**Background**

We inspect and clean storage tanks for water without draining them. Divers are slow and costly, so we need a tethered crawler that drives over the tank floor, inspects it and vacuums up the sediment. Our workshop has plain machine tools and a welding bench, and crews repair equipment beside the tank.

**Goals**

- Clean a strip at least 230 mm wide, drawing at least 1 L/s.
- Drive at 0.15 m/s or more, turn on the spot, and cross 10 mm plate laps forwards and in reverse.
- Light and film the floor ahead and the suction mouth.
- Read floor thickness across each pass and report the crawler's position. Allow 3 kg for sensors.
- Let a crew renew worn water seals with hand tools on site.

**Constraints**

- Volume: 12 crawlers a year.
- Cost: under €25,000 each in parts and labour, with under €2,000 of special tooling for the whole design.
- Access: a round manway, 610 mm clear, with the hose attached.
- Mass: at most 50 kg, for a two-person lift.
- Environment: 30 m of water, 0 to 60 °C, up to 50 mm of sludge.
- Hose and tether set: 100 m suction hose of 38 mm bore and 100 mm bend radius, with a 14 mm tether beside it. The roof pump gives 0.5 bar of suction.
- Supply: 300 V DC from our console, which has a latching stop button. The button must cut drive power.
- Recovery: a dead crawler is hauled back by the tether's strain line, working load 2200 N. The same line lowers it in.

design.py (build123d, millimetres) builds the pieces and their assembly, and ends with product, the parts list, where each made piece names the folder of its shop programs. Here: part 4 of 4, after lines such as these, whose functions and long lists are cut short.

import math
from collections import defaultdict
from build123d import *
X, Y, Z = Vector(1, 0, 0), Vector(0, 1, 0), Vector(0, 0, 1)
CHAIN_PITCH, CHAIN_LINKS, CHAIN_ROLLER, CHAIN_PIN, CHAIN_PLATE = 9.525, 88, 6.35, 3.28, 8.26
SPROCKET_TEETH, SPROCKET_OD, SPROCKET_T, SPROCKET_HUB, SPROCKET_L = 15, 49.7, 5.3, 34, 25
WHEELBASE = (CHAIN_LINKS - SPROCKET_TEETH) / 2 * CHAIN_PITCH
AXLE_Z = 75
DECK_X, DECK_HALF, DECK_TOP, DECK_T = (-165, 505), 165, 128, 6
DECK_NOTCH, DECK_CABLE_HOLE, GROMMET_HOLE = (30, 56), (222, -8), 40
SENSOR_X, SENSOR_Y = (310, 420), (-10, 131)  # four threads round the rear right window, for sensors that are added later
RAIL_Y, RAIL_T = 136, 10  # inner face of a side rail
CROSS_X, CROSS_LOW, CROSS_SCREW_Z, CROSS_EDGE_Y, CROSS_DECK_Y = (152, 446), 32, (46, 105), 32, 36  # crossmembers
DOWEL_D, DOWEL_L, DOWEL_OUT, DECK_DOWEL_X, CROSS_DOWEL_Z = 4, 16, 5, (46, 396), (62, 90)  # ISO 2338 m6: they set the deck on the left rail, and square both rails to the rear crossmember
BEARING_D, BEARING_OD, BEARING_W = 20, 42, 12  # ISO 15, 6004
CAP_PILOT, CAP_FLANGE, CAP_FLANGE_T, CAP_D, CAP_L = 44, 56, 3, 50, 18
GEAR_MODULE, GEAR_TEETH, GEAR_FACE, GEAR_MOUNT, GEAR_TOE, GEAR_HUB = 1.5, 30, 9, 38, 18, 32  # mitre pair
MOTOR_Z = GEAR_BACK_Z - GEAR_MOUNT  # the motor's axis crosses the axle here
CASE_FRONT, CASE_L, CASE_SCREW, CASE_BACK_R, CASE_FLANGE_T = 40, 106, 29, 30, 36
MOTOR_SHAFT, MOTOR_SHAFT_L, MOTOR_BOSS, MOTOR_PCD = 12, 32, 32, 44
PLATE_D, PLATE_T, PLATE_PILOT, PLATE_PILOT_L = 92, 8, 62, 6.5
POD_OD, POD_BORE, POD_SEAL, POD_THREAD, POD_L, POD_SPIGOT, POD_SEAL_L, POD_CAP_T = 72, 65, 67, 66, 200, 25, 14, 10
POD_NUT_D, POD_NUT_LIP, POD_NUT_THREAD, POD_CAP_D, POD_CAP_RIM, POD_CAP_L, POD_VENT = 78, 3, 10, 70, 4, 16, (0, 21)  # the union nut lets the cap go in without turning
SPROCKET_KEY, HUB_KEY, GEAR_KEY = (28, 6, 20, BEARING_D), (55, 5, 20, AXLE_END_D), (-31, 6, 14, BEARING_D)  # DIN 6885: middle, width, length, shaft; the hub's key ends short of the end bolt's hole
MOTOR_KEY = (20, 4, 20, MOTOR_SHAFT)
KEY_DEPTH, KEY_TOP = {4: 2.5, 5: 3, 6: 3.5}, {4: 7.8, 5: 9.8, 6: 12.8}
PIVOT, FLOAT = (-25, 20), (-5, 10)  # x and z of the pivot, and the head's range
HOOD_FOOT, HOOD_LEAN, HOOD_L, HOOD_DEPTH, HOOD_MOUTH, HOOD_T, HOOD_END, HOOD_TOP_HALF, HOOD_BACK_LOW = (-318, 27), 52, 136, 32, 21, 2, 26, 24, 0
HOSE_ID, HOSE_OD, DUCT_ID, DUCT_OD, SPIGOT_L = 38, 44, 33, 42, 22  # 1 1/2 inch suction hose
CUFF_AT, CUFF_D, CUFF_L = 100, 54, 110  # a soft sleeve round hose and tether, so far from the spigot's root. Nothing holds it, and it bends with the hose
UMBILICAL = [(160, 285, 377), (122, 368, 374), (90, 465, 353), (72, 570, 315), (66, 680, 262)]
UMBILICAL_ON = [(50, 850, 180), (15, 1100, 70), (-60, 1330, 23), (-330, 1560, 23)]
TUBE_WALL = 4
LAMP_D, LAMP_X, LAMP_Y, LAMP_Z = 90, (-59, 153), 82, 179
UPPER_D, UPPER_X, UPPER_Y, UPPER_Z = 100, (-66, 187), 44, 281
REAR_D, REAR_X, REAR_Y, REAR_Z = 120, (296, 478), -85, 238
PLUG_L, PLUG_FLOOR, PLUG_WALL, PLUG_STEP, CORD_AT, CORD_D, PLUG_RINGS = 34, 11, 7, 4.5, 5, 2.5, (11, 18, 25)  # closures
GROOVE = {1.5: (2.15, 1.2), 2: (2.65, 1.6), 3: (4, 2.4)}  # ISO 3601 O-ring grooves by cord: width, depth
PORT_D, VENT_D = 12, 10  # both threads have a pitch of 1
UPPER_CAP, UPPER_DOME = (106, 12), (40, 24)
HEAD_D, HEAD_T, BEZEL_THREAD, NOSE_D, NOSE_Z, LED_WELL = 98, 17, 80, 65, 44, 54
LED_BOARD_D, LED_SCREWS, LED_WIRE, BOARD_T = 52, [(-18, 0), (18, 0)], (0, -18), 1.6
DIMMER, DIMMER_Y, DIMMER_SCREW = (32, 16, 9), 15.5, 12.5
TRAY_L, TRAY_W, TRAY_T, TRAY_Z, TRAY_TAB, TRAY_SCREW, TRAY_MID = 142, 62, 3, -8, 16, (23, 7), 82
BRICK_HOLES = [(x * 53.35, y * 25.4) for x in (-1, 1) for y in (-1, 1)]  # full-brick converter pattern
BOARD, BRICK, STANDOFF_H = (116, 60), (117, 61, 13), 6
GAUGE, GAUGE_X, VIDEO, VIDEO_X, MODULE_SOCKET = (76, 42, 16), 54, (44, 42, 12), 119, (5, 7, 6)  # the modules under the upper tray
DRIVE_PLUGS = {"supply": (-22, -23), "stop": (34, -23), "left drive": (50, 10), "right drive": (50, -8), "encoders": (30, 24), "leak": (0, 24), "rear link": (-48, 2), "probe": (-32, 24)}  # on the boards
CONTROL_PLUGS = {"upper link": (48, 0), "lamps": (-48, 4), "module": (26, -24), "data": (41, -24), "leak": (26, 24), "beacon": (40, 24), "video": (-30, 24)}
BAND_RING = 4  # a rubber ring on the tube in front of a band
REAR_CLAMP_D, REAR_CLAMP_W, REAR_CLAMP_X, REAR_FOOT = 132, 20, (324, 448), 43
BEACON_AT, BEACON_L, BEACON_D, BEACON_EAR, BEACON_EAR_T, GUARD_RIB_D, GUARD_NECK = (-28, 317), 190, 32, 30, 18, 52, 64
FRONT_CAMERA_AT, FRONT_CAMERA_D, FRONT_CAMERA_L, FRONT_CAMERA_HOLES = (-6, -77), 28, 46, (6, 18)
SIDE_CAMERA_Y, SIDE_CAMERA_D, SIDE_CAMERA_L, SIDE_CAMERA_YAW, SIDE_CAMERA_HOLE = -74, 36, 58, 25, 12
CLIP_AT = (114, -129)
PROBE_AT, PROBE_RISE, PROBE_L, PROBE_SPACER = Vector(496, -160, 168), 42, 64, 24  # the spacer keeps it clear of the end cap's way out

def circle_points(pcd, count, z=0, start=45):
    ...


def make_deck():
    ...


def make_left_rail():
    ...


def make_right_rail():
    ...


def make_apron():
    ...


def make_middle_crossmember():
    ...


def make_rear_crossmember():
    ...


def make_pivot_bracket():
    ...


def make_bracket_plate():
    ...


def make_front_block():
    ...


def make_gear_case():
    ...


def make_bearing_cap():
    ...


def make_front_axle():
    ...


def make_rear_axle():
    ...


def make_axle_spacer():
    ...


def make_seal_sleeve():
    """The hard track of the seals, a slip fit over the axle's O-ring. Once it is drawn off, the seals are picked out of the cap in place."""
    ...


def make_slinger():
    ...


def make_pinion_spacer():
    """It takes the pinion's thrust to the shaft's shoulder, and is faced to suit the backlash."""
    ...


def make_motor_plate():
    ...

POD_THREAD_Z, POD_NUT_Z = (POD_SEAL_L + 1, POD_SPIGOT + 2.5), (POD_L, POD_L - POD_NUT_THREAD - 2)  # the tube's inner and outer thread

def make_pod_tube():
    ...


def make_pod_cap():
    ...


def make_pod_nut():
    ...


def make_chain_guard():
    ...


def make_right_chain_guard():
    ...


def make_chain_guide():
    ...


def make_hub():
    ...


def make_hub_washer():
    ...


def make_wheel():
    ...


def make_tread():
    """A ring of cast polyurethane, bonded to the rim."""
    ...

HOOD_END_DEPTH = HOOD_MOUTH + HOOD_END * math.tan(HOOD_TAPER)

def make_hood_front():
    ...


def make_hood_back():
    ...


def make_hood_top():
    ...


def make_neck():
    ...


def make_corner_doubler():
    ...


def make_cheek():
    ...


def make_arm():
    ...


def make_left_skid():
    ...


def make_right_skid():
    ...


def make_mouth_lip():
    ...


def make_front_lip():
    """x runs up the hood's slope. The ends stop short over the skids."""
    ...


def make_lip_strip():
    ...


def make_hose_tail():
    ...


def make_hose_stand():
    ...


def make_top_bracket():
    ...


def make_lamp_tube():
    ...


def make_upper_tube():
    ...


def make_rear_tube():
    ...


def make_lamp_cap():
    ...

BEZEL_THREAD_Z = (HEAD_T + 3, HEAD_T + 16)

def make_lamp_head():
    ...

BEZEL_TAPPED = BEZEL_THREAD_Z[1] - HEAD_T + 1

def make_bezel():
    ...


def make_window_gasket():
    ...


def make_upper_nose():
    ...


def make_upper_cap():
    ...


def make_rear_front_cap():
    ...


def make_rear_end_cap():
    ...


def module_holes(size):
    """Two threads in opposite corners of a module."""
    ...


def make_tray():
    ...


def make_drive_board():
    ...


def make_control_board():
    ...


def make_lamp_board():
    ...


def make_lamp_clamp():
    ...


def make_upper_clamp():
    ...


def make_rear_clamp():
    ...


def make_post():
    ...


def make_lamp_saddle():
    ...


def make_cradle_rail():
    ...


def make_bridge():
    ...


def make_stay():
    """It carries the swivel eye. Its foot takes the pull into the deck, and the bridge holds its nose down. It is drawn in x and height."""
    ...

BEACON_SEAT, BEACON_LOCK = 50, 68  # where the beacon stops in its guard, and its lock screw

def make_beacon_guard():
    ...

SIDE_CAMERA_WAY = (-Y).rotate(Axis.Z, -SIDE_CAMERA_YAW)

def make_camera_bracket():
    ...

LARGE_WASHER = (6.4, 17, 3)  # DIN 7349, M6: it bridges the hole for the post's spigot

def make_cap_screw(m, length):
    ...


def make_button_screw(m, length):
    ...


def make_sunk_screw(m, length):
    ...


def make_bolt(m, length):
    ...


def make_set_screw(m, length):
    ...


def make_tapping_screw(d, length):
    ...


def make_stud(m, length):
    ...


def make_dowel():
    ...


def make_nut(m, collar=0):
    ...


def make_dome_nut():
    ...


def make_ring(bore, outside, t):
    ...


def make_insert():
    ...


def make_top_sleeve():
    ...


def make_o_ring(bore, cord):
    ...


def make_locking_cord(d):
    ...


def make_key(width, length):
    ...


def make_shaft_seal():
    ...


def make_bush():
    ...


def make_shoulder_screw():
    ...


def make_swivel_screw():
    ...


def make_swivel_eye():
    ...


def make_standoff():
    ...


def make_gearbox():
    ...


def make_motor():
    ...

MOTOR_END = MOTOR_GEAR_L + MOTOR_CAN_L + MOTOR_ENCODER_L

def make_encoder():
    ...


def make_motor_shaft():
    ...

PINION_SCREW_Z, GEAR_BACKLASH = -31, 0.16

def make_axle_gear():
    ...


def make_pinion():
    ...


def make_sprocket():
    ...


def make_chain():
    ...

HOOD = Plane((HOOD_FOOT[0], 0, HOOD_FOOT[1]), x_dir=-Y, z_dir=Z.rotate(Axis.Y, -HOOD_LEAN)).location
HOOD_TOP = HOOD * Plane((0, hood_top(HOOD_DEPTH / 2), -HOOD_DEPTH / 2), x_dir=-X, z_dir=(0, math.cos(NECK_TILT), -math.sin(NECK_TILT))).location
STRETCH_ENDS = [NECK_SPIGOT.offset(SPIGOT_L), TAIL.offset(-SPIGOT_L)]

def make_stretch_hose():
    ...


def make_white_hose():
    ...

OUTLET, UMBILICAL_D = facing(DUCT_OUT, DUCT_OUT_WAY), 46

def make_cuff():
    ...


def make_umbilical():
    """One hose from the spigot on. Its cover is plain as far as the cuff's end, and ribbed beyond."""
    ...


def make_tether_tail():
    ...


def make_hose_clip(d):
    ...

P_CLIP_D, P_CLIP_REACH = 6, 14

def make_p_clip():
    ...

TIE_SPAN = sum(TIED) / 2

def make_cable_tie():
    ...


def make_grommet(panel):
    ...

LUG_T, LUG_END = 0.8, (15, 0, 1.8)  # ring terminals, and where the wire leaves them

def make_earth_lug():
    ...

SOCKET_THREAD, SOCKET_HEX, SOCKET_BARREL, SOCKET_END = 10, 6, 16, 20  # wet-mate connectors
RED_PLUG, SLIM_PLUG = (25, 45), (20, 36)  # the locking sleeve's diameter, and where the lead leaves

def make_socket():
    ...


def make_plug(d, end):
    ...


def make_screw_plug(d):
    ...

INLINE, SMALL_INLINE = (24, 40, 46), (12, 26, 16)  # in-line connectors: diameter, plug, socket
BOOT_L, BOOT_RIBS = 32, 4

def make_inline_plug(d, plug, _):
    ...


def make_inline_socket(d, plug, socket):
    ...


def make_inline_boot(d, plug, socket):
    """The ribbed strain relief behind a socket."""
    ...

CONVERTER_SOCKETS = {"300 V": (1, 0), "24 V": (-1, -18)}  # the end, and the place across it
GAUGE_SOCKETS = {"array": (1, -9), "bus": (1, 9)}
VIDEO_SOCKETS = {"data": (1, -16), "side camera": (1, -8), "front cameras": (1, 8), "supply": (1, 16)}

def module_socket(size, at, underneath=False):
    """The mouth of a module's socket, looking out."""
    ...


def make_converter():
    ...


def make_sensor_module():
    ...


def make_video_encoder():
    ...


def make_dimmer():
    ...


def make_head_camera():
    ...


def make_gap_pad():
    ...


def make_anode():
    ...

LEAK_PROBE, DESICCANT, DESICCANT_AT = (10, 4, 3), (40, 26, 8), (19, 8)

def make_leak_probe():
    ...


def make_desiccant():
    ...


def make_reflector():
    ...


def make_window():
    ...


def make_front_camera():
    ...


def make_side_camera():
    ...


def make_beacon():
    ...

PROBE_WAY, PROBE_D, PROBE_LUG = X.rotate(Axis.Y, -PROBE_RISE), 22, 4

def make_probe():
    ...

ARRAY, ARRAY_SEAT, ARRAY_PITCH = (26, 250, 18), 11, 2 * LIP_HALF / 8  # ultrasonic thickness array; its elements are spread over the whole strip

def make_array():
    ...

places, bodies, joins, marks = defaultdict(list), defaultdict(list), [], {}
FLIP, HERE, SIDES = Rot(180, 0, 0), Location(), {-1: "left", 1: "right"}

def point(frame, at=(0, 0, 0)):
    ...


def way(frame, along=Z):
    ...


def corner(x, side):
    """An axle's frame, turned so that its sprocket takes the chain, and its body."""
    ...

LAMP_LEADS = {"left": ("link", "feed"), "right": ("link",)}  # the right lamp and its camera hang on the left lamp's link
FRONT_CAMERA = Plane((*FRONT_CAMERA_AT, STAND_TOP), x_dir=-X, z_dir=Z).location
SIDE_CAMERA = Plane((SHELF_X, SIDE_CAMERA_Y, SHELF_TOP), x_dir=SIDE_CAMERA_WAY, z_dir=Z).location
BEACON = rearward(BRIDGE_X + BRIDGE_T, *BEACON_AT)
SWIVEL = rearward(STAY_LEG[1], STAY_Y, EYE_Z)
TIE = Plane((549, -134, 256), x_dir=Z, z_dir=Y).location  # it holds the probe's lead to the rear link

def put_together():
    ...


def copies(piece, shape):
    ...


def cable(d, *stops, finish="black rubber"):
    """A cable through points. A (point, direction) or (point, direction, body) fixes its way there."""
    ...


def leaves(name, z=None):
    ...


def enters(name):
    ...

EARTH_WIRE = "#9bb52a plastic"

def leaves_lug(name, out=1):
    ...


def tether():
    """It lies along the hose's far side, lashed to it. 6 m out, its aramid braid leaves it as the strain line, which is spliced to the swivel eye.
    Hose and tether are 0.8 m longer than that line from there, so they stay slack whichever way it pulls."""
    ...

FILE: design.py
def outer_cables():
    long, short = sum(INLINE[1:]) + BOOT_L, sum(SMALL_INLINE[1:]) + BOOT_L
    clip = Vector(CLIP_AT[0] + P_CLIP_REACH, CLIP_AT[1], DECK_TOP + 0.8 + P_CLIP_D / 2)
    hole = lambda dx, dy: (Vector(DECK_CABLE_HOLE[0] + dx, DECK_CABLE_HOLE[1] + dy, DECK_TOP - DECK_T / 2), Z)
    spokes = [(-Y).rotate(Axis.X, angle) for angle in range(0, 181, 45)]  # the rear link's spare length goes round the tube, in front of the band
    round_tube = [(Vector(REAR_CLAMP_X[0] - 10, REAR_Y, REAR_Z) + spoke * (REAR_D / 2 + 5), X.cross(spoke)) for spoke in spokes]
    return [
        cable(UMBILICAL_D, (Vector(UMBILICAL[-1]), Vector(UMBILICAL_ON[0]) - UMBILICAL[-1]), *UMBILICAL_ON),  # the hose goes on, ribbed, for 100 m
        *tether(),
        cable(3, leaves_lug("outer earth"), (280, -72, 160), (273, -84, 140), leaves_lug("deck earth", -1), finish=EARTH_WIRE),
        cable(3, leaves_lug("tube earth"), (296, -24, 204), (282, -30, 186), (277, -48, 168), (281, -60, 166), leaves_lug("outer earth", -1), finish=EARTH_WIRE),
        cable(8, leaves("data lead", long), (206, -146, 170), (232, -140, 142), (250, -90, 136), (250, -30, 150), (252, 14, 195), (260, 44, 226), enters("data")),
        cable(9, leaves("power lead", long), (276, -156, 172), (252, -152, 140), (212, -138, 136), (205, -108, 140), (214, -80, 165), (222, -79, 192), enters("power")),
        cable(6, leaves("stop lead", short), (312, -166, 186), (296, -160, 146), (230, -156, 132), (150, -153, 132), (clip - Y * 8, Y), (clip + Y * 8, Y), (150, -110, 133), (198, -120, 146), (228, -118, 166), (224, -98, 222), enters("stop")),
        *[cable(8, leaves(f"{SIDES[side]} motor"), (42, side * 50, AXLE_Z), (70, side * 14, AXLE_Z), (Vector(CROSS_X[0], side * 10, AXLE_Z), X), (200, side * 9 - 4, 86), hole(0, side * 9), (218, -24 + side * 6, 190 - side * 15), enters(f"{SIDES[side]} drive")) for side in SIDES],
        cable(6, (Vector(CROSS_X[0] + ARRAY[0] / 2, 0, CROSS_LOW - 8), X), (215, 0, 45), hole(11, 0), (244, 40, 190), (260, 72, 240), enters("array")),
        cable(8, leaves("rear link"), (TIE.position, -Y), (522, -162, 254), (483, -158, 262), (427, -146, 277), (372, -129, 294), (338, -128, 296), (317, -138, 280), *round_tube, (306, -14, 258), (285, -3, 264), (262, 10, 264), enters("upper link")),
        cable(6, leaves("probe"), (544, -108, 222), (point(TIE, (-TIE_SPAN, 0, 0)), -Y), (556, -156, 236), (PROBE_AT + PROBE_WAY * PROBE_L, -PROBE_WAY)),
        cable(6, leaves("lamps"), (-156, 48, 258), (-172, 78, 222), (-196, 92, 170), (-206, 60, 146), (point(HOOD_TOP, (0, 21, 24)), -Y, "head"), (-160, -32, 140), (-100, -33, 140), (-45, -32, 146), (10, -29, 148), (100, -28, 154), (160, -39, 148), (216, -54, 148), (236, -84, 156), enters("left lamp feed")),
        cable(6, leaves("left lamp link"), (233, -80, 186), (236, -30, 180), (236, 30, 186), (230, 60, 196), enters("right lamp link")),
        cable(5, (point(FRONT_CAMERA, (-FRONT_CAMERA_L, 0, FRONT_CAMERA_D / 2 - 1)), X), (60, -66, 240), (64, -46, 232), (42, -32, 222), (28, -8, 216), (9, -2.5, 214), (-30, -2.5, 212), (-70, 8, 220), (-118, 20, 236), (-148, 36, 256), (-150, 43, 274), enters("lamps")),
        cable(5, (point(SIDE_CAMERA, (-SIDE_CAMERA_L / 2, 0, SIDE_CAMERA_D / 2 - 1)), -SIDE_CAMERA_WAY), (212, -22, 246), (246, 0, 240), (268, 24, 250), (264, 41, 275), enters("side camera")),
        cable(6, (point(BEACON, (0, 0, BEACON_SEAT)), -X), (point(BEACON, (0, -3, 24)), -X - Z), (point(BEACON, (0, -GUARD_RIB_D / 2 + 4, 16)), -Z), (296, -12, 276), (290, 24, 268), (279, 53, 271), (256, 69, 291), enters("beacon")),
    ]


def service_loop(cap, start, radius, depths, turns):
    """The coil that a lead takes up inside a closed housing. It begins on the side where start lies."""
    first = (cap.inverse() * Pos(start)).position
    angle, count = math.degrees(math.atan2(first.Y, first.X)) + 45, round(4 * turns)
    rise = Z * (depths[0] - depths[1]) / (2 * math.pi * turns)
    spokes = [X.rotate(Axis.Z, angle + 360 * turns * k / count) * radius for k in range(count + 1)]
    return [(point(cap, spoke - Z * (depths[0] + (depths[1] - depths[0]) * k / count)), way(cap, Z.cross(spoke) + rise)) for k, spoke in enumerate(spokes)]


def inner_cables():
    """Every lead that crosses from one closure to the other has a service loop, 110 to 285 long, and ends in a plug."""
    top = TRAY_Z + TRAY_T + STANDOFF_H + BOARD_T
    inward = lambda name, depth=SOCKET_THREAD: (point(marks[name], (0, 0, -depth)), -way(marks[name]))
    down = lambda tray, at: (point(marks[tray], (*at, top)), -way(marks[tray]))
    over = lambda tray, *at: tuple(point(marks[tray], at))
    units = {"Power converter": (BRICK, CONVERTER_SOCKETS, False), "Sensor module": (GAUGE, GAUGE_SOCKETS, True), "Video encoder": (VIDEO, VIDEO_SOCKETS, False)}

    def socket(unit, name, out=-1):
        size, sockets, underneath = units[unit]
        mouth = marks[unit] * module_socket(size, sockets[name], underneath)
        return mouth.position, way(mouth) * out

    def looped(name, cap, *loop, depth=SOCKET_THREAD):
        return [inward(name), *[inward(name, depth)] * (depth > SOCKET_THREAD), *service_loop(marks[cap], marks[name].position, *loop)]

    rear, upper, coil = "rear tray", "upper tray", (13, 22)
    from_cap = lambda name: looped(name, "upper cap", 28, (32, 68), 1.5, depth=UPPER_CAP[1] + PLUG_FLOOR)
    drives = {"left drive": looped("left drive", "rear cap", 37, coil, 1), "right drive": looped("right drive", "rear cap", 33, coil, 1), "stop": looped("stop", "rear cap", 28, coil, 1.25)}
    sensed = lambda name: (point(marks[name], (0, LEAK_PROBE[1] / 2, -LEAK_PROBE[2] / 2)), way(marks[name], Y))
    cables = [
        cable(4, *looped("power", "rear cap", 45, coil, 1), over(rear, 76, 0, -30), socket("Power converter", "300 V")),
        cable(2.5, inward("power"), over("power", 6, 5, -16), leaves_lug("front earth", -1), finish=EARTH_WIRE),
        cable(2.5, leaves_lug("front earth"), *service_loop(marks["rear cap"], leaves_lug("front earth")[0], 41, coil, 1), over(rear, 50, -20, -32), over(rear, -45, 0, -34), over("end earth", 26, 0, 10), leaves_lug("end earth", -1), finish=EARTH_WIRE),
        cable(2.5, leaves_lug("tray earth"), over(rear, -66, -24, -1), over(rear, -64, -36, -6), over(rear, -66, -28, -22), over(rear, -68, -6, -34), over("end earth", 24, 0, 4), leaves_lug("end earth", -1), finish=EARTH_WIRE),
        cable(4, socket("Power converter", "24 V", 1), over(rear, -71, -27, -15), over(rear, -54, -39, -14), over(rear, -30, -40, 6), over(rear, -23, -29, 20), down(rear, DRIVE_PLUGS["supply"])),
        *[cable(3, *lead, over(rear, 64, DRIVE_PLUGS[name][1], 22), down(rear, DRIVE_PLUGS[name])) for name, lead in drives.items()],
        *[cable(2, *drives[name], over(rear, 62, 20, 26), over(rear, DRIVE_PLUGS[plug][0] + 12, 23, 22), down(rear, DRIVE_PLUGS[plug])) for name in ("left drive", "right drive") for plug in ("encoders", "leak")],
        cable(2, sensed("rear leak"), over(rear, -50, 20, -38), over(rear, -30, 40, -16), over(rear, -10, 36, 14), down(rear, DRIVE_PLUGS["leak"])),
        cable(4, inward("rear link"), inward("rear link", 22), over(rear, -56, 6, 26), down(rear, DRIVE_PLUGS["rear link"])),
        cable(3, inward("probe"), inward("probe", 22), over(rear, -60, 37, -18), over(rear, -44, 40, 8), over(rear, -34, 28, 18), down(rear, DRIVE_PLUGS["probe"])),
        cable(3, inward("lamps"), inward("lamps", UPPER_DOME[1] + PLUG_FLOOR + 4), over(upper, -62, 2, 16), down(upper, CONTROL_PLUGS["lamps"])),
        cable(2, inward("lamps"), inward("lamps", UPPER_DOME[1] + PLUG_FLOOR + 2), over(upper, -62, 14, 12), over(upper, -40, 37, 8), over(upper, -20, 36, -14), over(upper, 58, 30, -20), over(upper, 74, 18, -16), socket("Video encoder", "front cameras")),
        *[cable(3, *from_cap(name), over(upper, 70, 0.8 * CONTROL_PLUGS[name][1], 22), down(upper, CONTROL_PLUGS[name])) for name in ("upper link", "data", "beacon")],
        cable(3, *from_cap("data"), over(upper, 80, -14, -8), socket("Video encoder", "data")),
        cable(3, *from_cap("side camera"), socket("Video encoder", "side camera")),
        cable(3, *from_cap("array"), over(upper, 72, -6, -32), over(upper, 24, -8, -37), socket("Sensor module", "array")),
        cable(3, socket("Sensor module", "bus", 1), over(upper, 16, 4, -37), over(upper, 22, -24, -28), over(upper, 24, -38, -6), over(upper, 25, -32, 16), down(upper, CONTROL_PLUGS["module"])),
        cable(2, socket("Video encoder", "supply", 1), over(upper, 72, 28, -10), over(upper, 56, 37, 2), over(upper, -16, 32, 18), down(upper, CONTROL_PLUGS["video"])),
        cable(2, inward("left lamp link"), over("left lamp cap", -17, 14, -16), over("left lamp cap", -19, -9, -16), (inward("left lamp feed")[0], way(marks["left lamp feed"]))),  # the right camera's pairs pass through
        cable(2, sensed("upper leak"), over(upper, -44, 20, -32), over(upper, -24, 38, -16), over(upper, 20, 35, 14), down(upper, CONTROL_PLUGS["leak"])),
    ]
    for name in SIDES.values():
        motor, head, plug = marks[f"{name} motor"], marks[f"{name} lamp"], POD_CAP_T + POD_L - MOTOR_END - 4.5
        dimmer = lambda y, out: (point(head, (0, DIMMER_Y + y, -DIMMER[2])), way(head) * out)
        from_lamp_cap = lambda kind: looped(f"{name} lamp {kind}", f"{name} lamp cap", 24, (40, 110), 1.5)
        cables += [
            cable(4, inward(f"{name} motor"), *service_loop(motor, point(motor, X), 18, (19, 24), 1), inward(f"{name} motor", plug)),
            cable(1.5, sensed(f"{name} pod leak"), over(f"{name} motor", 0, -8, -15), (inward(f"{name} motor")[0], way(motor))),
            *[cable(3, *from_lamp_cap(kind), dimmer(4, 1)) for kind in LAMP_LEADS[name]],
            cable(2, *from_lamp_cap(LAMP_LEADS[name][-1]), (head.position, way(head)), (point(head, (0, 0, HEAD_T - SOCKET_THREAD)), way(head))),
            cable(3, dimmer(-4, -1), tuple(point(head, (8, -4, -22))), (point(head, (*LED_WIRE, 0)), way(head)), (point(head, (*LED_WIRE, HEAD_T)), way(head))),
        ]
    return cables


# ---------------------------------------------------------------- materials and parts list

ALUMINIUM, STAINLESS = "aluminium 6061-T6", "stainless steel 316"
MADE = [  # material, finish, pieces
    (ALUMINIUM, "aluminium", "Deck, Left rail, Right rail, Apron, Middle crossmember, Rear crossmember, Chain guard, Right chain guard, Wheel, Hose tail, Rear tube, Lamp clamp, Upper clamp, Cradle rail"),
    (ALUMINIUM, "#16171a anodised aluminium", "Front block, Gear case, Bearing cap, Motor plate, Pod tube, Pod cap, Pod nut, Lamp tube, Upper tube, Lamp cap, Lamp head, Bezel, Upper nose, Upper cap, Rear front cap, Rear end cap, Rear clamp, Post, Bridge, Stay"),
    (STAINLESS, "stainless steel", "Pivot bracket, Bracket plate, Front axle, Rear axle, Axle spacer, Pinion spacer, Hub, Hub washer, Hood front, Hood back, Hood top, Neck, Corner doubler, Cheek, Arm, Lip strip, Slinger"),
    ("stainless spring steel 301", "stainless steel", "Left skid, Right skid"),
    ("stainless steel 420", "stainless steel", "Seal sleeve"),
    ("aluminium 5052-H32", "aluminium", "Tray, Camera bracket"),
    ("TPU", "#8c2a20 rubber", "Tread"),
    ("rubber NBR", "black rubber", "Mouth lip, Front lip, Window gasket"),
    ("acetal (POM)", "black plastic", "Lamp saddle, Chain guide"),
    ("PA12", "black plastic", "Hose stand, Top bracket"),
    ("PA12", "grey plastic", "Beacon guard"),
    ("FR4", "green plastic", "Drive board, Control board"),
    ("FR4", "white plastic", "Lamp board"),
]
O_RINGS = {"Sleeve": (BEARING_D - 3, 1.5), "Cap": (CAP_D - 3.5, 2), "Plate": (PLATE_PILOT - 3.5, 2), "Pod": (POD_SEAL - 3.5, 2), **{name: (d - 2 * TUBE_WALL - 5, 3) for name, d in (("Lamp", LAMP_D), ("Upper", UPPER_D), ("Rear", REAR_D))}}
# Every machine screw goes in with medium thread locker, which also parts the stainless steel from the aluminium.
STANDARDS = {"Cap screw": "ISO4762", "Button screw": "ISO7380", "Sunk screw": "ISO10642", "Bolt": "ISO4017", "Set screw": "ISO4026", "Tapping screw": "TAPPING", "Lock nut": "ISO10511", "Nut": "ISO4032", "Washer": "ISO7089"}
GEAR_MOTOR = "planetary gear motor 56 mm, 24 V, 100:1, 10 N m at 23 rpm and 2.2 A, keyed 12 mm shaft with shoulder for 800 N radial and 250 N axial, with 500-line encoder"
UMBILICAL_SET = "umbilical set, 100 m: suction hose of 38 mm bore and 100 mm bend radius with a 14 mm aramid tether, 300 V 10 A, lashed beside it; strain line, cuff of 60 Shore A, tail and plugs"
SWIVEL_EYE = "swivel lifting eye M10, 400 kg in any direction, stainless"
MITRE_SET = "hardened mitre gear, module 1.5, 30 teeth"


def thread(male, d, pitch, start, end):
    along = lambda p: list(p) if hasattr(p, "__iter__") else [0, 0, p]
    return {"male": male, "d": d, "pitch": pitch, "from": along(start), "to": along(end)}


def bought(name, material, finish, grams, *threads, **more):
    return {"bought": name, "material": material, "finish": finish, "grams": grams, **({"threads": list(threads)} if threads else {}), **more}


def standard(name, finish="stainless steel", material=STAINLESS):
    return {"bought": name, "material": material, "finish": finish}

def parts_list():
    pieces = {name: {"folder": name.lower().replace(" ", "_"), "material": material, "finish": finish} for material, finish, names in MADE for name in names.split(", ")}
    pod, spigot = POD_SEAL_L + GROOVE[2][0], POD_SPIGOT
    pieces["Motor plate"]["threads"] = [thread(True, POD_THREAD, 1, PLATE_T + pod, PLATE_T + spigot)]
    pieces["Pod nut"]["threads"] = [thread(False, POD_OD, 1, -POD_NUT_THREAD, 0)]
    pieces["Pod tube"]["threads"] = [thread(False, POD_THREAD, 1, *POD_THREAD_Z), thread(True, POD_OD, 1, *POD_NUT_Z)]
    pieces["Lamp head"]["threads"] = [thread(True, BEZEL_THREAD, 1.5, *BEZEL_THREAD_Z)]
    pieces["Bezel"]["threads"] = [thread(False, BEZEL_THREAD, 1.5, 0, BEZEL_TAPPED)]
    m3 = lambda points: [thread(False, 3, 0.5, (x, y, 0), (x, y, z)) for x, y, z in points]
    brick, barrel = m3([(*p, -6) for p in BRICK_HOLES]), (SOCKET_BARREL, 1.5, SOCKET_HEX + 1, SOCKET_END)
    inline = [("Data", "8 ways, data", "#12925a", INLINE), ("Power", "3 ways, 300 V 10 A", "#f0b000", INLINE), ("Stop", "2 ways, 24 V", "white", SMALL_INLINE)]
    pieces |= {
        "Gearbox": bought(GEAR_MOTOR, "steel", "steel", 800, *[thread(False, 5, 0.8, p, p - Z * 10) for p in circle_points(MOTOR_PCD, 4)]),
        "Motor": bought(GEAR_MOTOR, "zinc steel", "grey zinc steel", 900),
        "Encoder": bought(GEAR_MOTOR, "PC", "black plastic", 25),
        "Motor shaft": bought(GEAR_MOTOR, "steel C45", "steel", 35),
        "Pinion": bought(f"{MITRE_SET}, bore 12, keyway 4, set screw", "case-hardening steel 16MnCr5", "blackened steel", 140, thread(False, 5, 0.8, (GEAR_HUB / 2, 0, PINION_SCREW_Z), (KEY_TOP[4], 0, PINION_SCREW_Z))),
        "Axle gear": bought(f"{MITRE_SET}, bore 20, keyway 6", "case-hardening steel 16MnCr5", "blackened steel", 108),
        "Sprocket": bought("stainless sprocket 06B-1, 15 teeth, bore 20, keyway 6", STAINLESS, "stainless steel", 141, thread(False, 6, 1, (SPROCKET_HUB / 2, 0, SPROCKET_L / 2), (KEY_TOP[6], 0, SPROCKET_L / 2))),
        "Chain": bought(f"stainless roller chain 06B-1, {CHAIN_LINKS} pitches", STAINLESS, "stainless steel", 343),
        **{f"{name} key": bought(f"parallel key DIN6885 A {w} x {w} x {length}, stainless", STAINLESS, "stainless steel", round(0.0074 * w * w * length, 1)) for name, (_, w, length, _) in (("Gear", GEAR_KEY), ("Sprocket", SPROCKET_KEY), ("Hub", HUB_KEY))},
        "Motor key": bought("parallel key DIN6885 A 4 x 4 x 20", "steel C45", "steel", 2.4),
        "Bearing inner ring": {"bought": "BEARING 6004"},
        "Bearing outer ring": {"bought": "BEARING 6004"},
        "Shaft seal": bought("rotary shaft seal 25 x 35 x 7, type A, FKM, for 5 bar", "rubber FKM", "black rubber", 7),
        "Pivot bush": bought("flanged plain bush 8 x 10 x 5.5, flange 15, acetal with solid lubricant, for use under water", "acetal", "dark grey plastic", 0.4),
        "Shoulder screw": bought("shoulder screw 8 x 16, M6, ISO 7379, A4", STAINLESS, "stainless steel", 13.5, thread(True, 6, 1, -2.6, -11)),
        **{f"{name} O-ring": standard(f"ORING {bore:g}x{cord}", "black rubber", "rubber FKM") for name, (bore, cord) in O_RINGS.items()},
        **{f"{name} band ring": standard(f"ORING {d - 1}x{BAND_RING}", "black rubber", "rubber NBR") for name, d in (("Lamp", LAMP_D), ("Upper", UPPER_D))},
        **{f"{name} locking cord": bought(f"nylon locking cord 2.5 mm for a {d} mm housing", "PA6", "white plastic", 1.6, flexible=True) for name, d in (("Lamp", LAMP_D), ("Upper", UPPER_D), ("Rear", REAR_D))},
        **{name: bought("stretch hose 38 mm on a spring wire, with plain ends", "TPU", "#8d9094 rubber", grams) for name, grams in (("Stretch hose", 50), ("Stretch hose end", 10))},
        "White hose": bought("wire-helix suction hose 38 x 3, white, bend radius 40", "TPU", "#eeeeea rubber", 115),
        **{name: bought(UMBILICAL_SET, "TPU", "black rubber", grams) for name, grams in (("Umbilical cuff", 110), ("Umbilical", 550), ("Tether tail", 90))},
        "Hose clip": bought("worm-drive hose clip 32-50, W5", STAINLESS, "stainless steel", 20),
        "Brass hose clip": bought("worm-drive hose clip 32-50, non-sparking", "brass C260", "brass", 21),
        "Cuff clip": bought("worm-drive hose clip 40-60, W5", STAINLESS, "stainless steel", 23),
        "Probe spacer": bought(f"aluminium spacer 12 x 6.4 x {PROBE_SPACER}", ALUMINIUM, "aluminium", 5),
        "Cable tie": bought("cable tie 3.6 x 140, nylon, 180 N", "PA6", "white plastic", 0.3, flexible=True),
        "P-clip": bought("P-clip 6 mm, band 15 wide, M6", STAINLESS, "stainless steel", 6),
        **{f"{name} grommet": bought(f"open grommet for a 40 mm hole, bore 32, panel {t}", "rubber NBR", "black rubber", t + 3) for name, t in (("Deck", DECK_T), ("Crossmember", RAIL_T))},
        "Earth lug": bought("tinned ring terminal M4, 1.5 to 2.5 mm2", "copper", "zinc steel", 1),
        "Toothed washer": bought("serrated lock washer DIN 6798 A 4.3, A4", STAINLESS, "stainless steel", 0.2),
        "Bulkhead socket": bought("wet-mate bulkhead socket M12x1 with O-ring, keyed, 2 to 16 ways as its lead, 300 V 5 A a way", STAINLESS, "stainless steel", 30, thread(True, PORT_D, 1, 0, -SOCKET_THREAD), thread(True, *barrel)),
        "Plug": bought("wet-mate cable plug with slim black locking sleeve, keyed, 300 V 5 A a way", "acetal (POM)", "black plastic", 16, thread(False, *barrel)),
        "Red plug": bought("wet-mate cable plug with red locking sleeve, keyed, 300 V 5 A a way", "acetal (POM)", "#d0201c plastic", 22, thread(False, *barrel)),
        "Vent plug": bought("vacuum test plug M10x1 with O-ring", STAINLESS, "stainless steel", 7, thread(True, VENT_D, 1, 0, -8)),
        "Blanking plug": bought("blanking plug M12x1 with O-ring, for 10 bar", STAINLESS, "stainless steel", 10, thread(True, PORT_D, 1, 0, -8)),
        **{f"{name} lead plug": bought(UMBILICAL_SET, "acetal (POM)", f"{colour} plastic", d, thread(True, 0.6 * d, 1, plug, 1.3 * plug)) for name, _, colour, (d, plug, _) in inline},
        **{f"{name} lead socket": bought(f"in-line wet-mate socket, {rating}", "acetal (POM)", "white plastic", d, thread(False, 0.6 * d, 1, plug, 1.3 * plug)) for name, rating, _, (d, plug, _) in inline},
        **{f"{name} lead boot": bought(f"in-line wet-mate socket, {rating}", "TPU", "black rubber", d / 3) for name, rating, _, (d, _, _) in inline},
        "Power converter": bought("isolated DC converter brick, 300 V to 24 V 300 W, 93% efficient, with keyed sockets, input fuse and thermal cut-out", ALUMINIUM, "dark grey paint", 230, *brick),
        "Sensor module": bought("eight-channel ultrasonic thickness module, 5 MHz, RS-485, 24 V 3 W", ALUMINIUM, "dark grey paint", 85, *m3([(*p, -6) for p in module_holes(GAUGE)])),
        "Video encoder": bought("four-channel video encoder with camera supply outputs, 100 Mbit Ethernet, 24 V 3 W", ALUMINIUM, "dark grey paint", 35, *m3([(*p, -6) for p in module_holes(VIDEO)])),
        "Lamp dimmer": bought("potted constant-current LED driver 350 mA, 9 to 36 V, PWM dimming input, with leads", "PBT-GF30", "black plastic", 10),
        "Head camera": bought("bullet camera 13 mm, M12x1 mount, 120 degree lens with rubber hood, 24 V 0.5 W", ALUMINIUM, "black paint", 12, thread(True, PORT_D, 1, 0, -SOCKET_THREAD)),
        "Gap pad": bought("self-adhesive thermal gap pad 34 x 16, 6.5 thick, 3 W/mK", "silicone", "grey rubber", 10),
        "Anode": bought("sacrificial magnesium disc anode 44 x 13", "magnesium", "grey zinc", 30),
        "Desiccant": bought("self-adhesive silica gel sachet 5 g", "paper", "white paper", 5),
        "Leak probe": bought("self-adhesive sponge leak probe, 5 V, with lead", "PC", "white plastic", 0.5),
        "Reflector": bought("LED reflector 54 mm, 60 degrees", "PC", "white plastic", 8),
        "Window": bought("toughened borosilicate window 65 x 8", "glass", "clear", 59),
        "Front camera": bought("underwater camera 28 mm, 24 V 1 W, with moulded lead", "acetal (POM)", "white plastic", 45, *m3([(-x, 0, 6) for x in FRONT_CAMERA_HOLES])),
        "Side camera": bought("underwater camera 36 mm, 24 V 2 W, with moulded lead", ALUMINIUM, "dark grey paint", 110, *m3([(side * SIDE_CAMERA_HOLE, 0, 6) for side in SIDES])),
        "Beacon": bought("acoustic positioning beacon 32 mm with compass, RS-485, 24 V 2 W, with moulded lead", "TPU", "black plastic", 190),
        "Probe": bought("pressure and temperature probe 0-5 bar, with lug and moulded lead", "acetal (POM)", "white plastic", 55),
        "Thickness array": bought("ultrasonic thickness array, 8 elements 33 mm apart, 5 MHz, with moulded lead", "acetal (POM)", "black plastic", 235),
        "Swivel screw": bought(SWIVEL_EYE, STAINLESS, "stainless steel", 38, thread(True, 10, 1.5, -18, 0)),
        "Swivel eye": bought(SWIVEL_EYE, STAINLESS, "stainless steel", 66),
        "Standoff": bought("brass board pillar M3 x 6 with stud", "brass", "brass", 1.4, thread(True, 3, 0.5, -0.75, -6), thread(False, 3, 0.5, STANDOFF_H, 1.5)),
        "Clinch stud": standard("STUD M4x12", material="hardened stainless steel A286"),
        "Weld stud": bought("capacitor-discharge weld stud M4x10, ISO 13918, A4", STAINLESS, "stainless steel", 1, thread(True, 4, 0.7, 1, 10)),
        "Dowel": standard(f"ISO2338 {DOWEL_D}x{DOWEL_L}"),
        "Large washer": bought("thick washer DIN 7349 for M6, A4", STAINLESS, "stainless steel", 4.6),
        "Dome nut": standard("DIN1587 M6", "white paint"),
        "Threaded insert": {"bought": "INSERT M4x6"},
        "Compression sleeve": bought("headed compression limiter M6 x 14", STAINLESS, "stainless steel", 7.5),
    }
    return pieces | {name: standard(f"{STANDARDS[kind]} {size}") for name in places for kind, _, size in [name.rpartition(" ")] if kind in STANDARDS}


if __name__ == "__main__":
    order = put_together()
    assembly = Compound(children=[
        *copies("Deck", make_deck()),  # Deck
        *copies("Left rail", make_left_rail()),  # Left rail
        *copies("Right rail", make_right_rail()),  # Right rail
        *copies("Apron", make_apron()),  # Apron
        *copies("Middle crossmember", make_middle_crossmember()),  # Middle crossmember
        *copies("Rear crossmember", make_rear_crossmember()),  # Rear crossmember
        *copies("Pivot bracket", make_pivot_bracket()),  # Pivot bracket
        *copies("Bracket plate", make_bracket_plate()),  # Bracket plate
        *copies("Front block", make_front_block()),  # Front block
        *copies("Gear case", make_gear_case()),  # Gear case
        *copies("Bearing cap", make_bearing_cap()),  # Bearing cap
        *copies("Front axle", make_front_axle()),  # Front axle
        *copies("Rear axle", make_rear_axle()),  # Rear axle
        *copies("Axle spacer", make_axle_spacer()),  # Axle spacer
        *copies("Seal sleeve", make_seal_sleeve()),  # Seal sleeve
        *copies("Slinger", make_slinger()),  # Slinger
        *copies("Pinion spacer", make_pinion_spacer()),  # Pinion spacer
        *copies("Motor plate", make_motor_plate()),  # Motor plate
        *copies("Pod tube", make_pod_tube()),  # Pod tube
        *copies("Pod cap", make_pod_cap()),  # Pod cap
        *copies("Pod nut", make_pod_nut()),  # Pod nut
        *copies("Chain guard", make_chain_guard()),  # Chain guard
        *copies("Right chain guard", make_right_chain_guard()),  # Right chain guard
        *copies("Chain guide", make_chain_guide()),  # Chain guide
        *copies("Hub", make_hub()),  # Hub
        *copies("Hub washer", make_hub_washer()),  # Hub washer
        *copies("Wheel", make_wheel()),  # Wheel
        *copies("Tread", make_tread()),  # Tread
        *copies("Hood front", make_hood_front()),  # Hood front
        *copies("Hood back", make_hood_back()),  # Hood back
        *copies("Hood top", make_hood_top()),  # Hood top
        *copies("Neck", make_neck()),  # Neck
        *copies("Corner doubler", make_corner_doubler()),  # Corner doubler
        *copies("Cheek", make_cheek()),  # Cheek
        *copies("Arm", make_arm()),  # Arm
        *copies("Left skid", make_left_skid()),  # Left skid
        *copies("Right skid", make_right_skid()),  # Right skid
        *copies("Mouth lip", make_mouth_lip()),  # Mouth lip
        *copies("Front lip", make_front_lip()),  # Front lip
        *copies("Lip strip", make_lip_strip()),  # Lip strip
        *copies("Hose tail", make_hose_tail()),  # Hose tail
        *copies("Hose stand", make_hose_stand()),  # Hose stand
        *copies("Top bracket", make_top_bracket()),  # Top bracket
        *copies("Lamp tube", make_lamp_tube()),  # Lamp tube
        *copies("Upper tube", make_upper_tube()),  # Upper tube
        *copies("Rear tube", make_rear_tube()),  # Rear tube
        *copies("Lamp cap", make_lamp_cap()),  # Lamp cap
        *copies("Lamp head", make_lamp_head()),  # Lamp head
        *copies("Bezel", make_bezel()),  # Bezel
        *copies("Window gasket", make_window_gasket()),  # Window gasket
        *copies("Upper nose", make_upper_nose()),  # Upper nose
        *copies("Upper cap", make_upper_cap()),  # Upper cap
        *copies("Rear front cap", make_rear_front_cap()),  # Rear front cap
        *copies("Rear end cap", make_rear_end_cap()),  # Rear end cap
        *copies("Tray", make_tray()),  # Tray
        *copies("Drive board", make_drive_board()),  # Drive board
        *copies("Control board", make_control_board()),  # Control board
        *copies("Lamp board", make_lamp_board()),  # Lamp board
        *copies("Lamp clamp", make_lamp_clamp()),  # Lamp clamp
        *copies("Upper clamp", make_upper_clamp()),  # Upper clamp
        *copies("Rear clamp", make_rear_clamp()),  # Rear clamp
        *copies("Post", make_post()),  # Post
        *copies("Lamp saddle", make_lamp_saddle()),  # Lamp saddle
        *copies("Cradle rail", make_cradle_rail()),  # Cradle rail
        *copies("Bridge", make_bridge()),  # Bridge
        *copies("Stay", make_stay()),  # Stay
        *copies("Beacon guard", make_beacon_guard()),  # Beacon guard
        *copies("Camera bracket", make_camera_bracket()),  # Camera bracket
        *copies("Gearbox", make_gearbox()),  # Gearbox
        *copies("Motor", make_motor()),  # Motor
        *copies("Encoder", make_encoder()),  # Encoder
        *copies("Motor shaft", make_motor_shaft()),  # Motor shaft
        *copies("Pinion", make_pinion()),  # Pinion
        *copies("Axle gear", make_axle_gear()),  # Axle gear
        *copies("Sprocket", make_sprocket()),  # Sprocket
        *copies("Chain", make_chain()),  # Chain
        *copies("Motor key", make_key(*MOTOR_KEY[1:3])),  # Motor key
        *copies("Gear key", make_key(*GEAR_KEY[1:3])),  # Gear key
        *copies("Sprocket key", make_key(*SPROCKET_KEY[1:3])),  # Sprocket key
        *copies("Hub key", make_key(*HUB_KEY[1:3])),  # Hub key
        *copies("Bearing inner ring", make_ring(BEARING_D, 27, BEARING_W)),  # Bearing inner ring
        *copies("Bearing outer ring", make_ring(27.6, BEARING_OD, BEARING_W)),  # Bearing outer ring
        *copies("Shaft seal", make_shaft_seal()),  # Shaft seal
        *copies("Pivot bush", make_bush()),  # Pivot bush
        *copies("Shoulder screw", make_shoulder_screw()),  # Shoulder screw
        *copies("Sleeve O-ring", make_o_ring(*O_RINGS["Sleeve"])),  # Sleeve O-ring
        *copies("Cap O-ring", make_o_ring(*O_RINGS["Cap"])),  # Cap O-ring
        *copies("Plate O-ring", make_o_ring(*O_RINGS["Plate"])),  # Plate O-ring
        *copies("Pod O-ring", make_o_ring(*O_RINGS["Pod"])),  # Pod O-ring
        *copies("Lamp O-ring", make_o_ring(*O_RINGS["Lamp"])),  # Lamp O-ring
        *copies("Upper O-ring", make_o_ring(*O_RINGS["Upper"])),  # Upper O-ring
        *copies("Rear O-ring", make_o_ring(*O_RINGS["Rear"])),  # Rear O-ring
        *copies("Lamp band ring", make_o_ring(LAMP_D - 1, BAND_RING)),  # Lamp band ring
        *copies("Upper band ring", make_o_ring(UPPER_D - 1, BAND_RING)),  # Upper band ring
        *copies("Lamp locking cord", make_locking_cord(LAMP_D)),  # Lamp locking cord
        *copies("Upper locking cord", make_locking_cord(UPPER_D)),  # Upper locking cord
        *copies("Rear locking cord", make_locking_cord(REAR_D)),  # Rear locking cord
        *copies("Stretch hose", make_stretch_hose()),  # Stretch hose
        *copies("Stretch hose end", make_ring(HOSE_ID - 0.4, HOSE_OD, SPIGOT_L)),  # Stretch hose end
        *copies("White hose", make_white_hose()),  # White hose
        *copies("Umbilical cuff", make_cuff()),  # Umbilical cuff
        *copies("Umbilical", make_umbilical()),  # Umbilical
        *copies("Tether tail", make_tether_tail()),  # Tether tail
        *copies("Hose clip", make_hose_clip(HOSE_OD)),  # Hose clip
        *copies("Brass hose clip", make_hose_clip(HOSE_OD)),  # Brass hose clip
        *copies("Cuff clip", make_hose_clip(CUFF_D)),  # Cuff clip
        *copies("Cable tie", make_cable_tie()),  # Cable tie
        *copies("P-clip", make_p_clip()),  # P-clip
        *copies("Deck grommet", make_grommet(DECK_T)),  # Deck grommet
        *copies("Crossmember grommet", make_grommet(RAIL_T)),  # Crossmember grommet
        *copies("Earth lug", make_earth_lug()),  # Earth lug
        *copies("Toothed washer", make_ring(4.3, 8, LUG_T)),  # Toothed washer
        *copies("Bulkhead socket", make_socket()),  # Bulkhead socket
        *copies("Plug", make_plug(*SLIM_PLUG)),  # Plug
        *copies("Red plug", make_plug(*RED_PLUG)),  # Red plug
        *copies("Vent plug", make_screw_plug(VENT_D)),  # Vent plug
        *copies("Blanking plug", make_screw_plug(PORT_D)),  # Blanking plug
        *copies("Data lead plug", make_inline_plug(*INLINE)),  # Data lead plug
        *copies("Data lead socket", make_inline_socket(*INLINE)),  # Data lead socket
        *copies("Data lead boot", make_inline_boot(*INLINE)),  # Data lead boot
        *copies("Power lead plug", make_inline_plug(*INLINE)),  # Power lead plug
        *copies("Power lead socket", make_inline_socket(*INLINE)),  # Power lead socket
        *copies("Power lead boot", make_inline_boot(*INLINE)),  # Power lead boot
        *copies("Stop lead plug", make_inline_plug(*SMALL_INLINE)),  # Stop lead plug
        *copies("Stop lead socket", make_inline_socket(*SMALL_INLINE)),  # Stop lead socket
        *copies("Stop lead boot", make_inline_boot(*SMALL_INLINE)),  # Stop lead boot
        *copies("Power converter", make_converter()),  # Power converter
        *copies("Sensor module", make_sensor_module()),  # Sensor module
        *copies("Video encoder", make_video_encoder()),  # Video encoder
        *copies("Lamp dimmer", make_dimmer()),  # Lamp dimmer
        *copies("Desiccant", make_desiccant()),  # Desiccant
        *copies("Leak probe", make_leak_probe()),  # Leak probe
        *copies("Gap pad", make_gap_pad()),  # Gap pad
        *copies("Anode", make_anode()),  # Anode
        *copies("Reflector", make_reflector()),  # Reflector
        *copies("Window", make_window()),  # Window
        *copies("Front camera", make_front_camera()),  # Front camera
        *copies("Side camera", make_side_camera()),  # Side camera
        *copies("Head camera", make_head_camera()),  # Head camera
        *copies("Beacon", make_beacon()),  # Beacon
        *copies("Probe", make_probe()),  # Probe
        *copies("Probe spacer", make_ring(6.4, 12, PROBE_SPACER)),  # Probe spacer
        *copies("Thickness array", make_array()),  # Thickness array
        *copies("Swivel screw", make_swivel_screw()),  # Swivel screw
        *copies("Swivel eye", make_swivel_eye()),  # Swivel eye
        *copies("Standoff", make_standoff()),  # Standoff
        *copies("Clinch stud", make_stud(4, 12)),  # Clinch stud
        *copies("Weld stud", make_stud(4, 10)),  # Weld stud
        *copies("Lock nut M4", make_nut(4, 1.8)),  # Lock nut M4
        *copies("Lock nut M6", make_nut(6, 1.8)),  # Lock nut M6
        *copies("Nut M3", make_nut(3)),  # Nut M3
        *copies("Nut M4", make_nut(4)),  # Nut M4
        *copies("Nut M6", make_nut(6)),  # Nut M6
        *copies("Dome nut", make_dome_nut()),  # Dome nut
        *copies("Washer M5", make_ring(5.3, 10, 1)),  # Washer M5
        *copies("Washer M8", make_ring(8.4, 16, 1.6)),  # Washer M8
        *copies("Large washer", make_ring(*LARGE_WASHER)),  # Large washer
        *copies("Dowel", make_dowel()),  # Dowel
        *copies("Threaded insert", make_insert()),  # Threaded insert
        *copies("Compression sleeve", make_top_sleeve()),  # Compression sleeve
        *copies("Cap screw M3x5", make_cap_screw(3, 5)),  # Cap screw M3x5
        *copies("Cap screw M3x8", make_cap_screw(3, 8)),  # Cap screw M3x8
        *copies("Cap screw M3x10", make_cap_screw(3, 10)),  # Cap screw M3x10
        *copies("Cap screw M3x16", make_cap_screw(3, 16)),  # Cap screw M3x16
        *copies("Cap screw M4x6", make_cap_screw(4, 6)),  # Cap screw M4x6
        *copies("Cap screw M4x8", make_cap_screw(4, 8)),  # Cap screw M4x8
        *copies("Cap screw M4x10", make_cap_screw(4, 10)),  # Cap screw M4x10
        *copies("Cap screw M4x20", make_cap_screw(4, 20)),  # Cap screw M4x20
        *copies("Cap screw M4x30", make_cap_screw(4, 30)),  # Cap screw M4x30
        *copies("Cap screw M5x10", make_cap_screw(5, 10)),  # Cap screw M5x10
        *copies("Cap screw M5x12", make_cap_screw(5, 12)),  # Cap screw M5x12
        *copies("Cap screw M5x16", make_cap_screw(5, 16)),  # Cap screw M5x16
        *copies("Cap screw M5x20", make_cap_screw(5, 20)),  # Cap screw M5x20
        *copies("Cap screw M5x25", make_cap_screw(5, 25)),  # Cap screw M5x25
        *copies("Cap screw M5x30", make_cap_screw(5, 30)),  # Cap screw M5x30
        *copies("Cap screw M6x14", make_cap_screw(6, 14)),  # Cap screw M6x14
        *copies("Cap screw M6x25", make_cap_screw(6, 25)),  # Cap screw M6x25
        *copies("Cap screw M6x80", make_cap_screw(6, 80)),  # Cap screw M6x80
        *copies("Cap screw M6x110", make_cap_screw(6, 110)),  # Cap screw M6x110
        *copies("Cap screw M8x25", make_cap_screw(8, 25)),  # Cap screw M8x25
        *copies("Cap screw M8x35", make_cap_screw(8, 35)),  # Cap screw M8x35
        *copies("Button screw M4x10", make_button_screw(4, 10)),  # Button screw M4x10
        *copies("Button screw M4x12", make_button_screw(4, 12)),  # Button screw M4x12
        *copies("Button screw M6x16", make_button_screw(6, 16)),  # Button screw M6x16
        *copies("Sunk screw M4x10", make_sunk_screw(4, 10)),  # Sunk screw M4x10
        *copies("Sunk screw M5x16", make_sunk_screw(5, 16)),  # Sunk screw M5x16
        *copies("Bolt M6x40", make_bolt(6, 40)),  # Bolt M6x40
        *copies("Bolt M8x20", make_bolt(8, 20)),  # Bolt M8x20
        *copies("Set screw M4x10", make_set_screw(4, 10)),  # Set screw M4x10
        *copies("Set screw M5x8", make_set_screw(5, 8)),  # Set screw M5x8
        *copies("Set screw M6x5", make_set_screw(6, 5)),  # Set screw M6x5
        *copies("Tapping screw 4.8x19", make_tapping_screw(4.8, 19)),  # Tapping screw 4.8x19
    ])

    wheels = {corner(x, side)[1]: (x, side) for side in SIDES for x in (0, WHEELBASE)}
    product = {
        "name": "Tank inspection and cleaning crawler",
        "yearly": 12,
        "pieces": parts_list(),
        "bodies": {"frame": bodies.pop("frame"), **bodies},
        "joins": joins,
        "joints": [
            *[{"name": name, "type": "hinge", "on": "frame", "moves": name, "at": [x, side * RAIL_Y, AXLE_Z], "axis": [0, -1, 0]} for name, (x, side) in wheels.items()],
            *[{"name": f"{name} motor", "type": "hinge", "on": "frame", "moves": f"{name} motor", "at": [WHEELBASE - CASE_FRONT, side * (RAIL_Y + MOTOR_Z), AXLE_Z], "axis": [1, 0, 0]} for side, name in SIDES.items()],
            {"name": "head float", "type": "hinge", "on": "frame", "moves": "head", "at": [PIVOT[0], 0, PIVOT[1]], "axis": [0, 1, 0], "range": list(FLOAT), "holds_by": "load"},
            {"name": "eye swivel", "type": "hinge", "on": "frame", "moves": "eye", "at": list(SWIVEL.position), "axis": [1, 0, 0], "slack": True},
        ],
        "stops": [{"joint": "head float", "at": angle, "between": ["Arm-1", f"Cap screw M5x10-{k + 1}"]} for k, angle in enumerate(FLOAT)],
        "couples": [couple for k, (side, name) in enumerate(SIDES.items()) for couple in (
            {"follows": f"{name} motor", "drive": f"{name} rear wheel", "ratio": -side, "between": [f"Pinion-{k + 1}", f"Axle gear-{k + 1}"]},
            {"follows": f"{name} front wheel", "drive": f"{name} rear wheel", "between": [f"Sprocket-{2 * k + 1}", f"Sprocket-{2 * k + 2}"], "belt": f"Chain-{k + 1}"})],
        "drives": [{"joint": f"{name} rear wheel", "by": [f"Gearbox-{k + 1}", f"Motor shaft-{k + 1}"], "rated": 9.5, "peak": 13.5, "speed": 138} for k, name in enumerate(SIDES.values())],  # after the mitre pair
        "rolls": {"along": [-1, 0, 0], "wheels": [[name, f"Tread-{k + 1}"] for k, name in enumerate(wheels)]},
        "springs": [{"copy": "Stretch hose-1", "from": ["frame", list(STRETCH_ENDS[1].origin)], "to": ["head", list(STRETCH_ENDS[0].origin)]}],  # a hose on a spring wire, 66 to 112 long, that carries no load
        "tools": [{"on": "Deck-1", "at": [sum(SENSOR_X) / 2, SENSOR_Y[0], DECK_TOP], "payload_kg": 3}],
        # 300 V DC, 1 A, with an earth core: from the console down the tether's power lead to the converter in the rear housing.
        # The console, with the tether's fuse and insulation monitor, and the pump stay on the tank's roof.
        # Earth: from the power socket to a screw in each cap of the rear housing and in its tray, and by outer wires to its tube and the deck.
        # 24 V, 12.5 A at most: from the converter to the drive board, through its 10 A fuse. The rear link takes it on to the upper housing, through a 3 A fuse.
        # 5 V, 1 A: from the control board's regulator, which takes up to 42 V in, for the microcontroller, the RS-485 driver, the bridges' logic, the two encoders and the probe.
        # Motors: one DRV8874 bridge each on the drive board, limited to 3.2 A; it loses 1.5 W at 2.2 A and 3.1 W at the limit, through vias and the gap pad into the tray, and reports faults over the link.
        # The drive leads carry motor, encoder and leak wires. At rest the bridges short the motors.
        # Stop: the console's latching button opens the stop lead, which drops the relay that feeds both bridges. The loop has a 0.5 A fuse of its own.
        # Brake: dropped out, by a stop or with the power off, the relay lays 0.47 ohm, 7 W, across the motor rail; a 26 V suppressor guards that rail. Hauled or wheeled, the motors raise it to 1.5 V at most.
        # Leak: four probes in parallel, at the bottom of the upper and rear housings and of both pods, on one input of the control board.
        # Lamps: 24 V and a PWM line from the control board to the driver in the left lamp, and through the link to the right one's; 0.35 A each.
        # Head cameras: a supply pair and a video pair each, from the video encoder through the lamps' lead. The right one's pass through the left lamp, from its feed socket to the link.
        # Data lead: one RS-485 pair to the control board, the thickness module with its array, and the beacon; two Ethernet pairs to the video encoder, which feeds the four cameras.
        "cables": outer_cables() + inner_cables(),
        "order": order,
        "show": [
            {"light": True, "seconds": 0.5},
            {"move": {"roll": 240}, "seconds": 2, "steady": True},
            {"move": {"head float": 9}, "seconds": 0.7},
            {"move": {"head float": 0}, "seconds": 0.7},
            {"move": {"roll": 0}, "seconds": 2, "steady": True},
        ],
        "spec": {
            "grams": 38000,
            "ip": 68,
            "loads": [{"on": "Swivel eye-1", "newtons": 850, "way": [0.99, 0, 0.14]}, {"on": "Swivel eye-1", "newtons": 2200, "way": [1, 0, 0]}],  # twice the weight; the tether's working load
            "flows": [{"of": "water", "bar": 0.5, "in": list(point(HOOD, (0, HOOD_END, -HOOD_END_DEPTH / 2))), "out": list(Vector(UMBILICAL[-1]) * 0.9 + Vector(UMBILICAL[-2]) * 0.1), "bore": 25}],
        },
    }
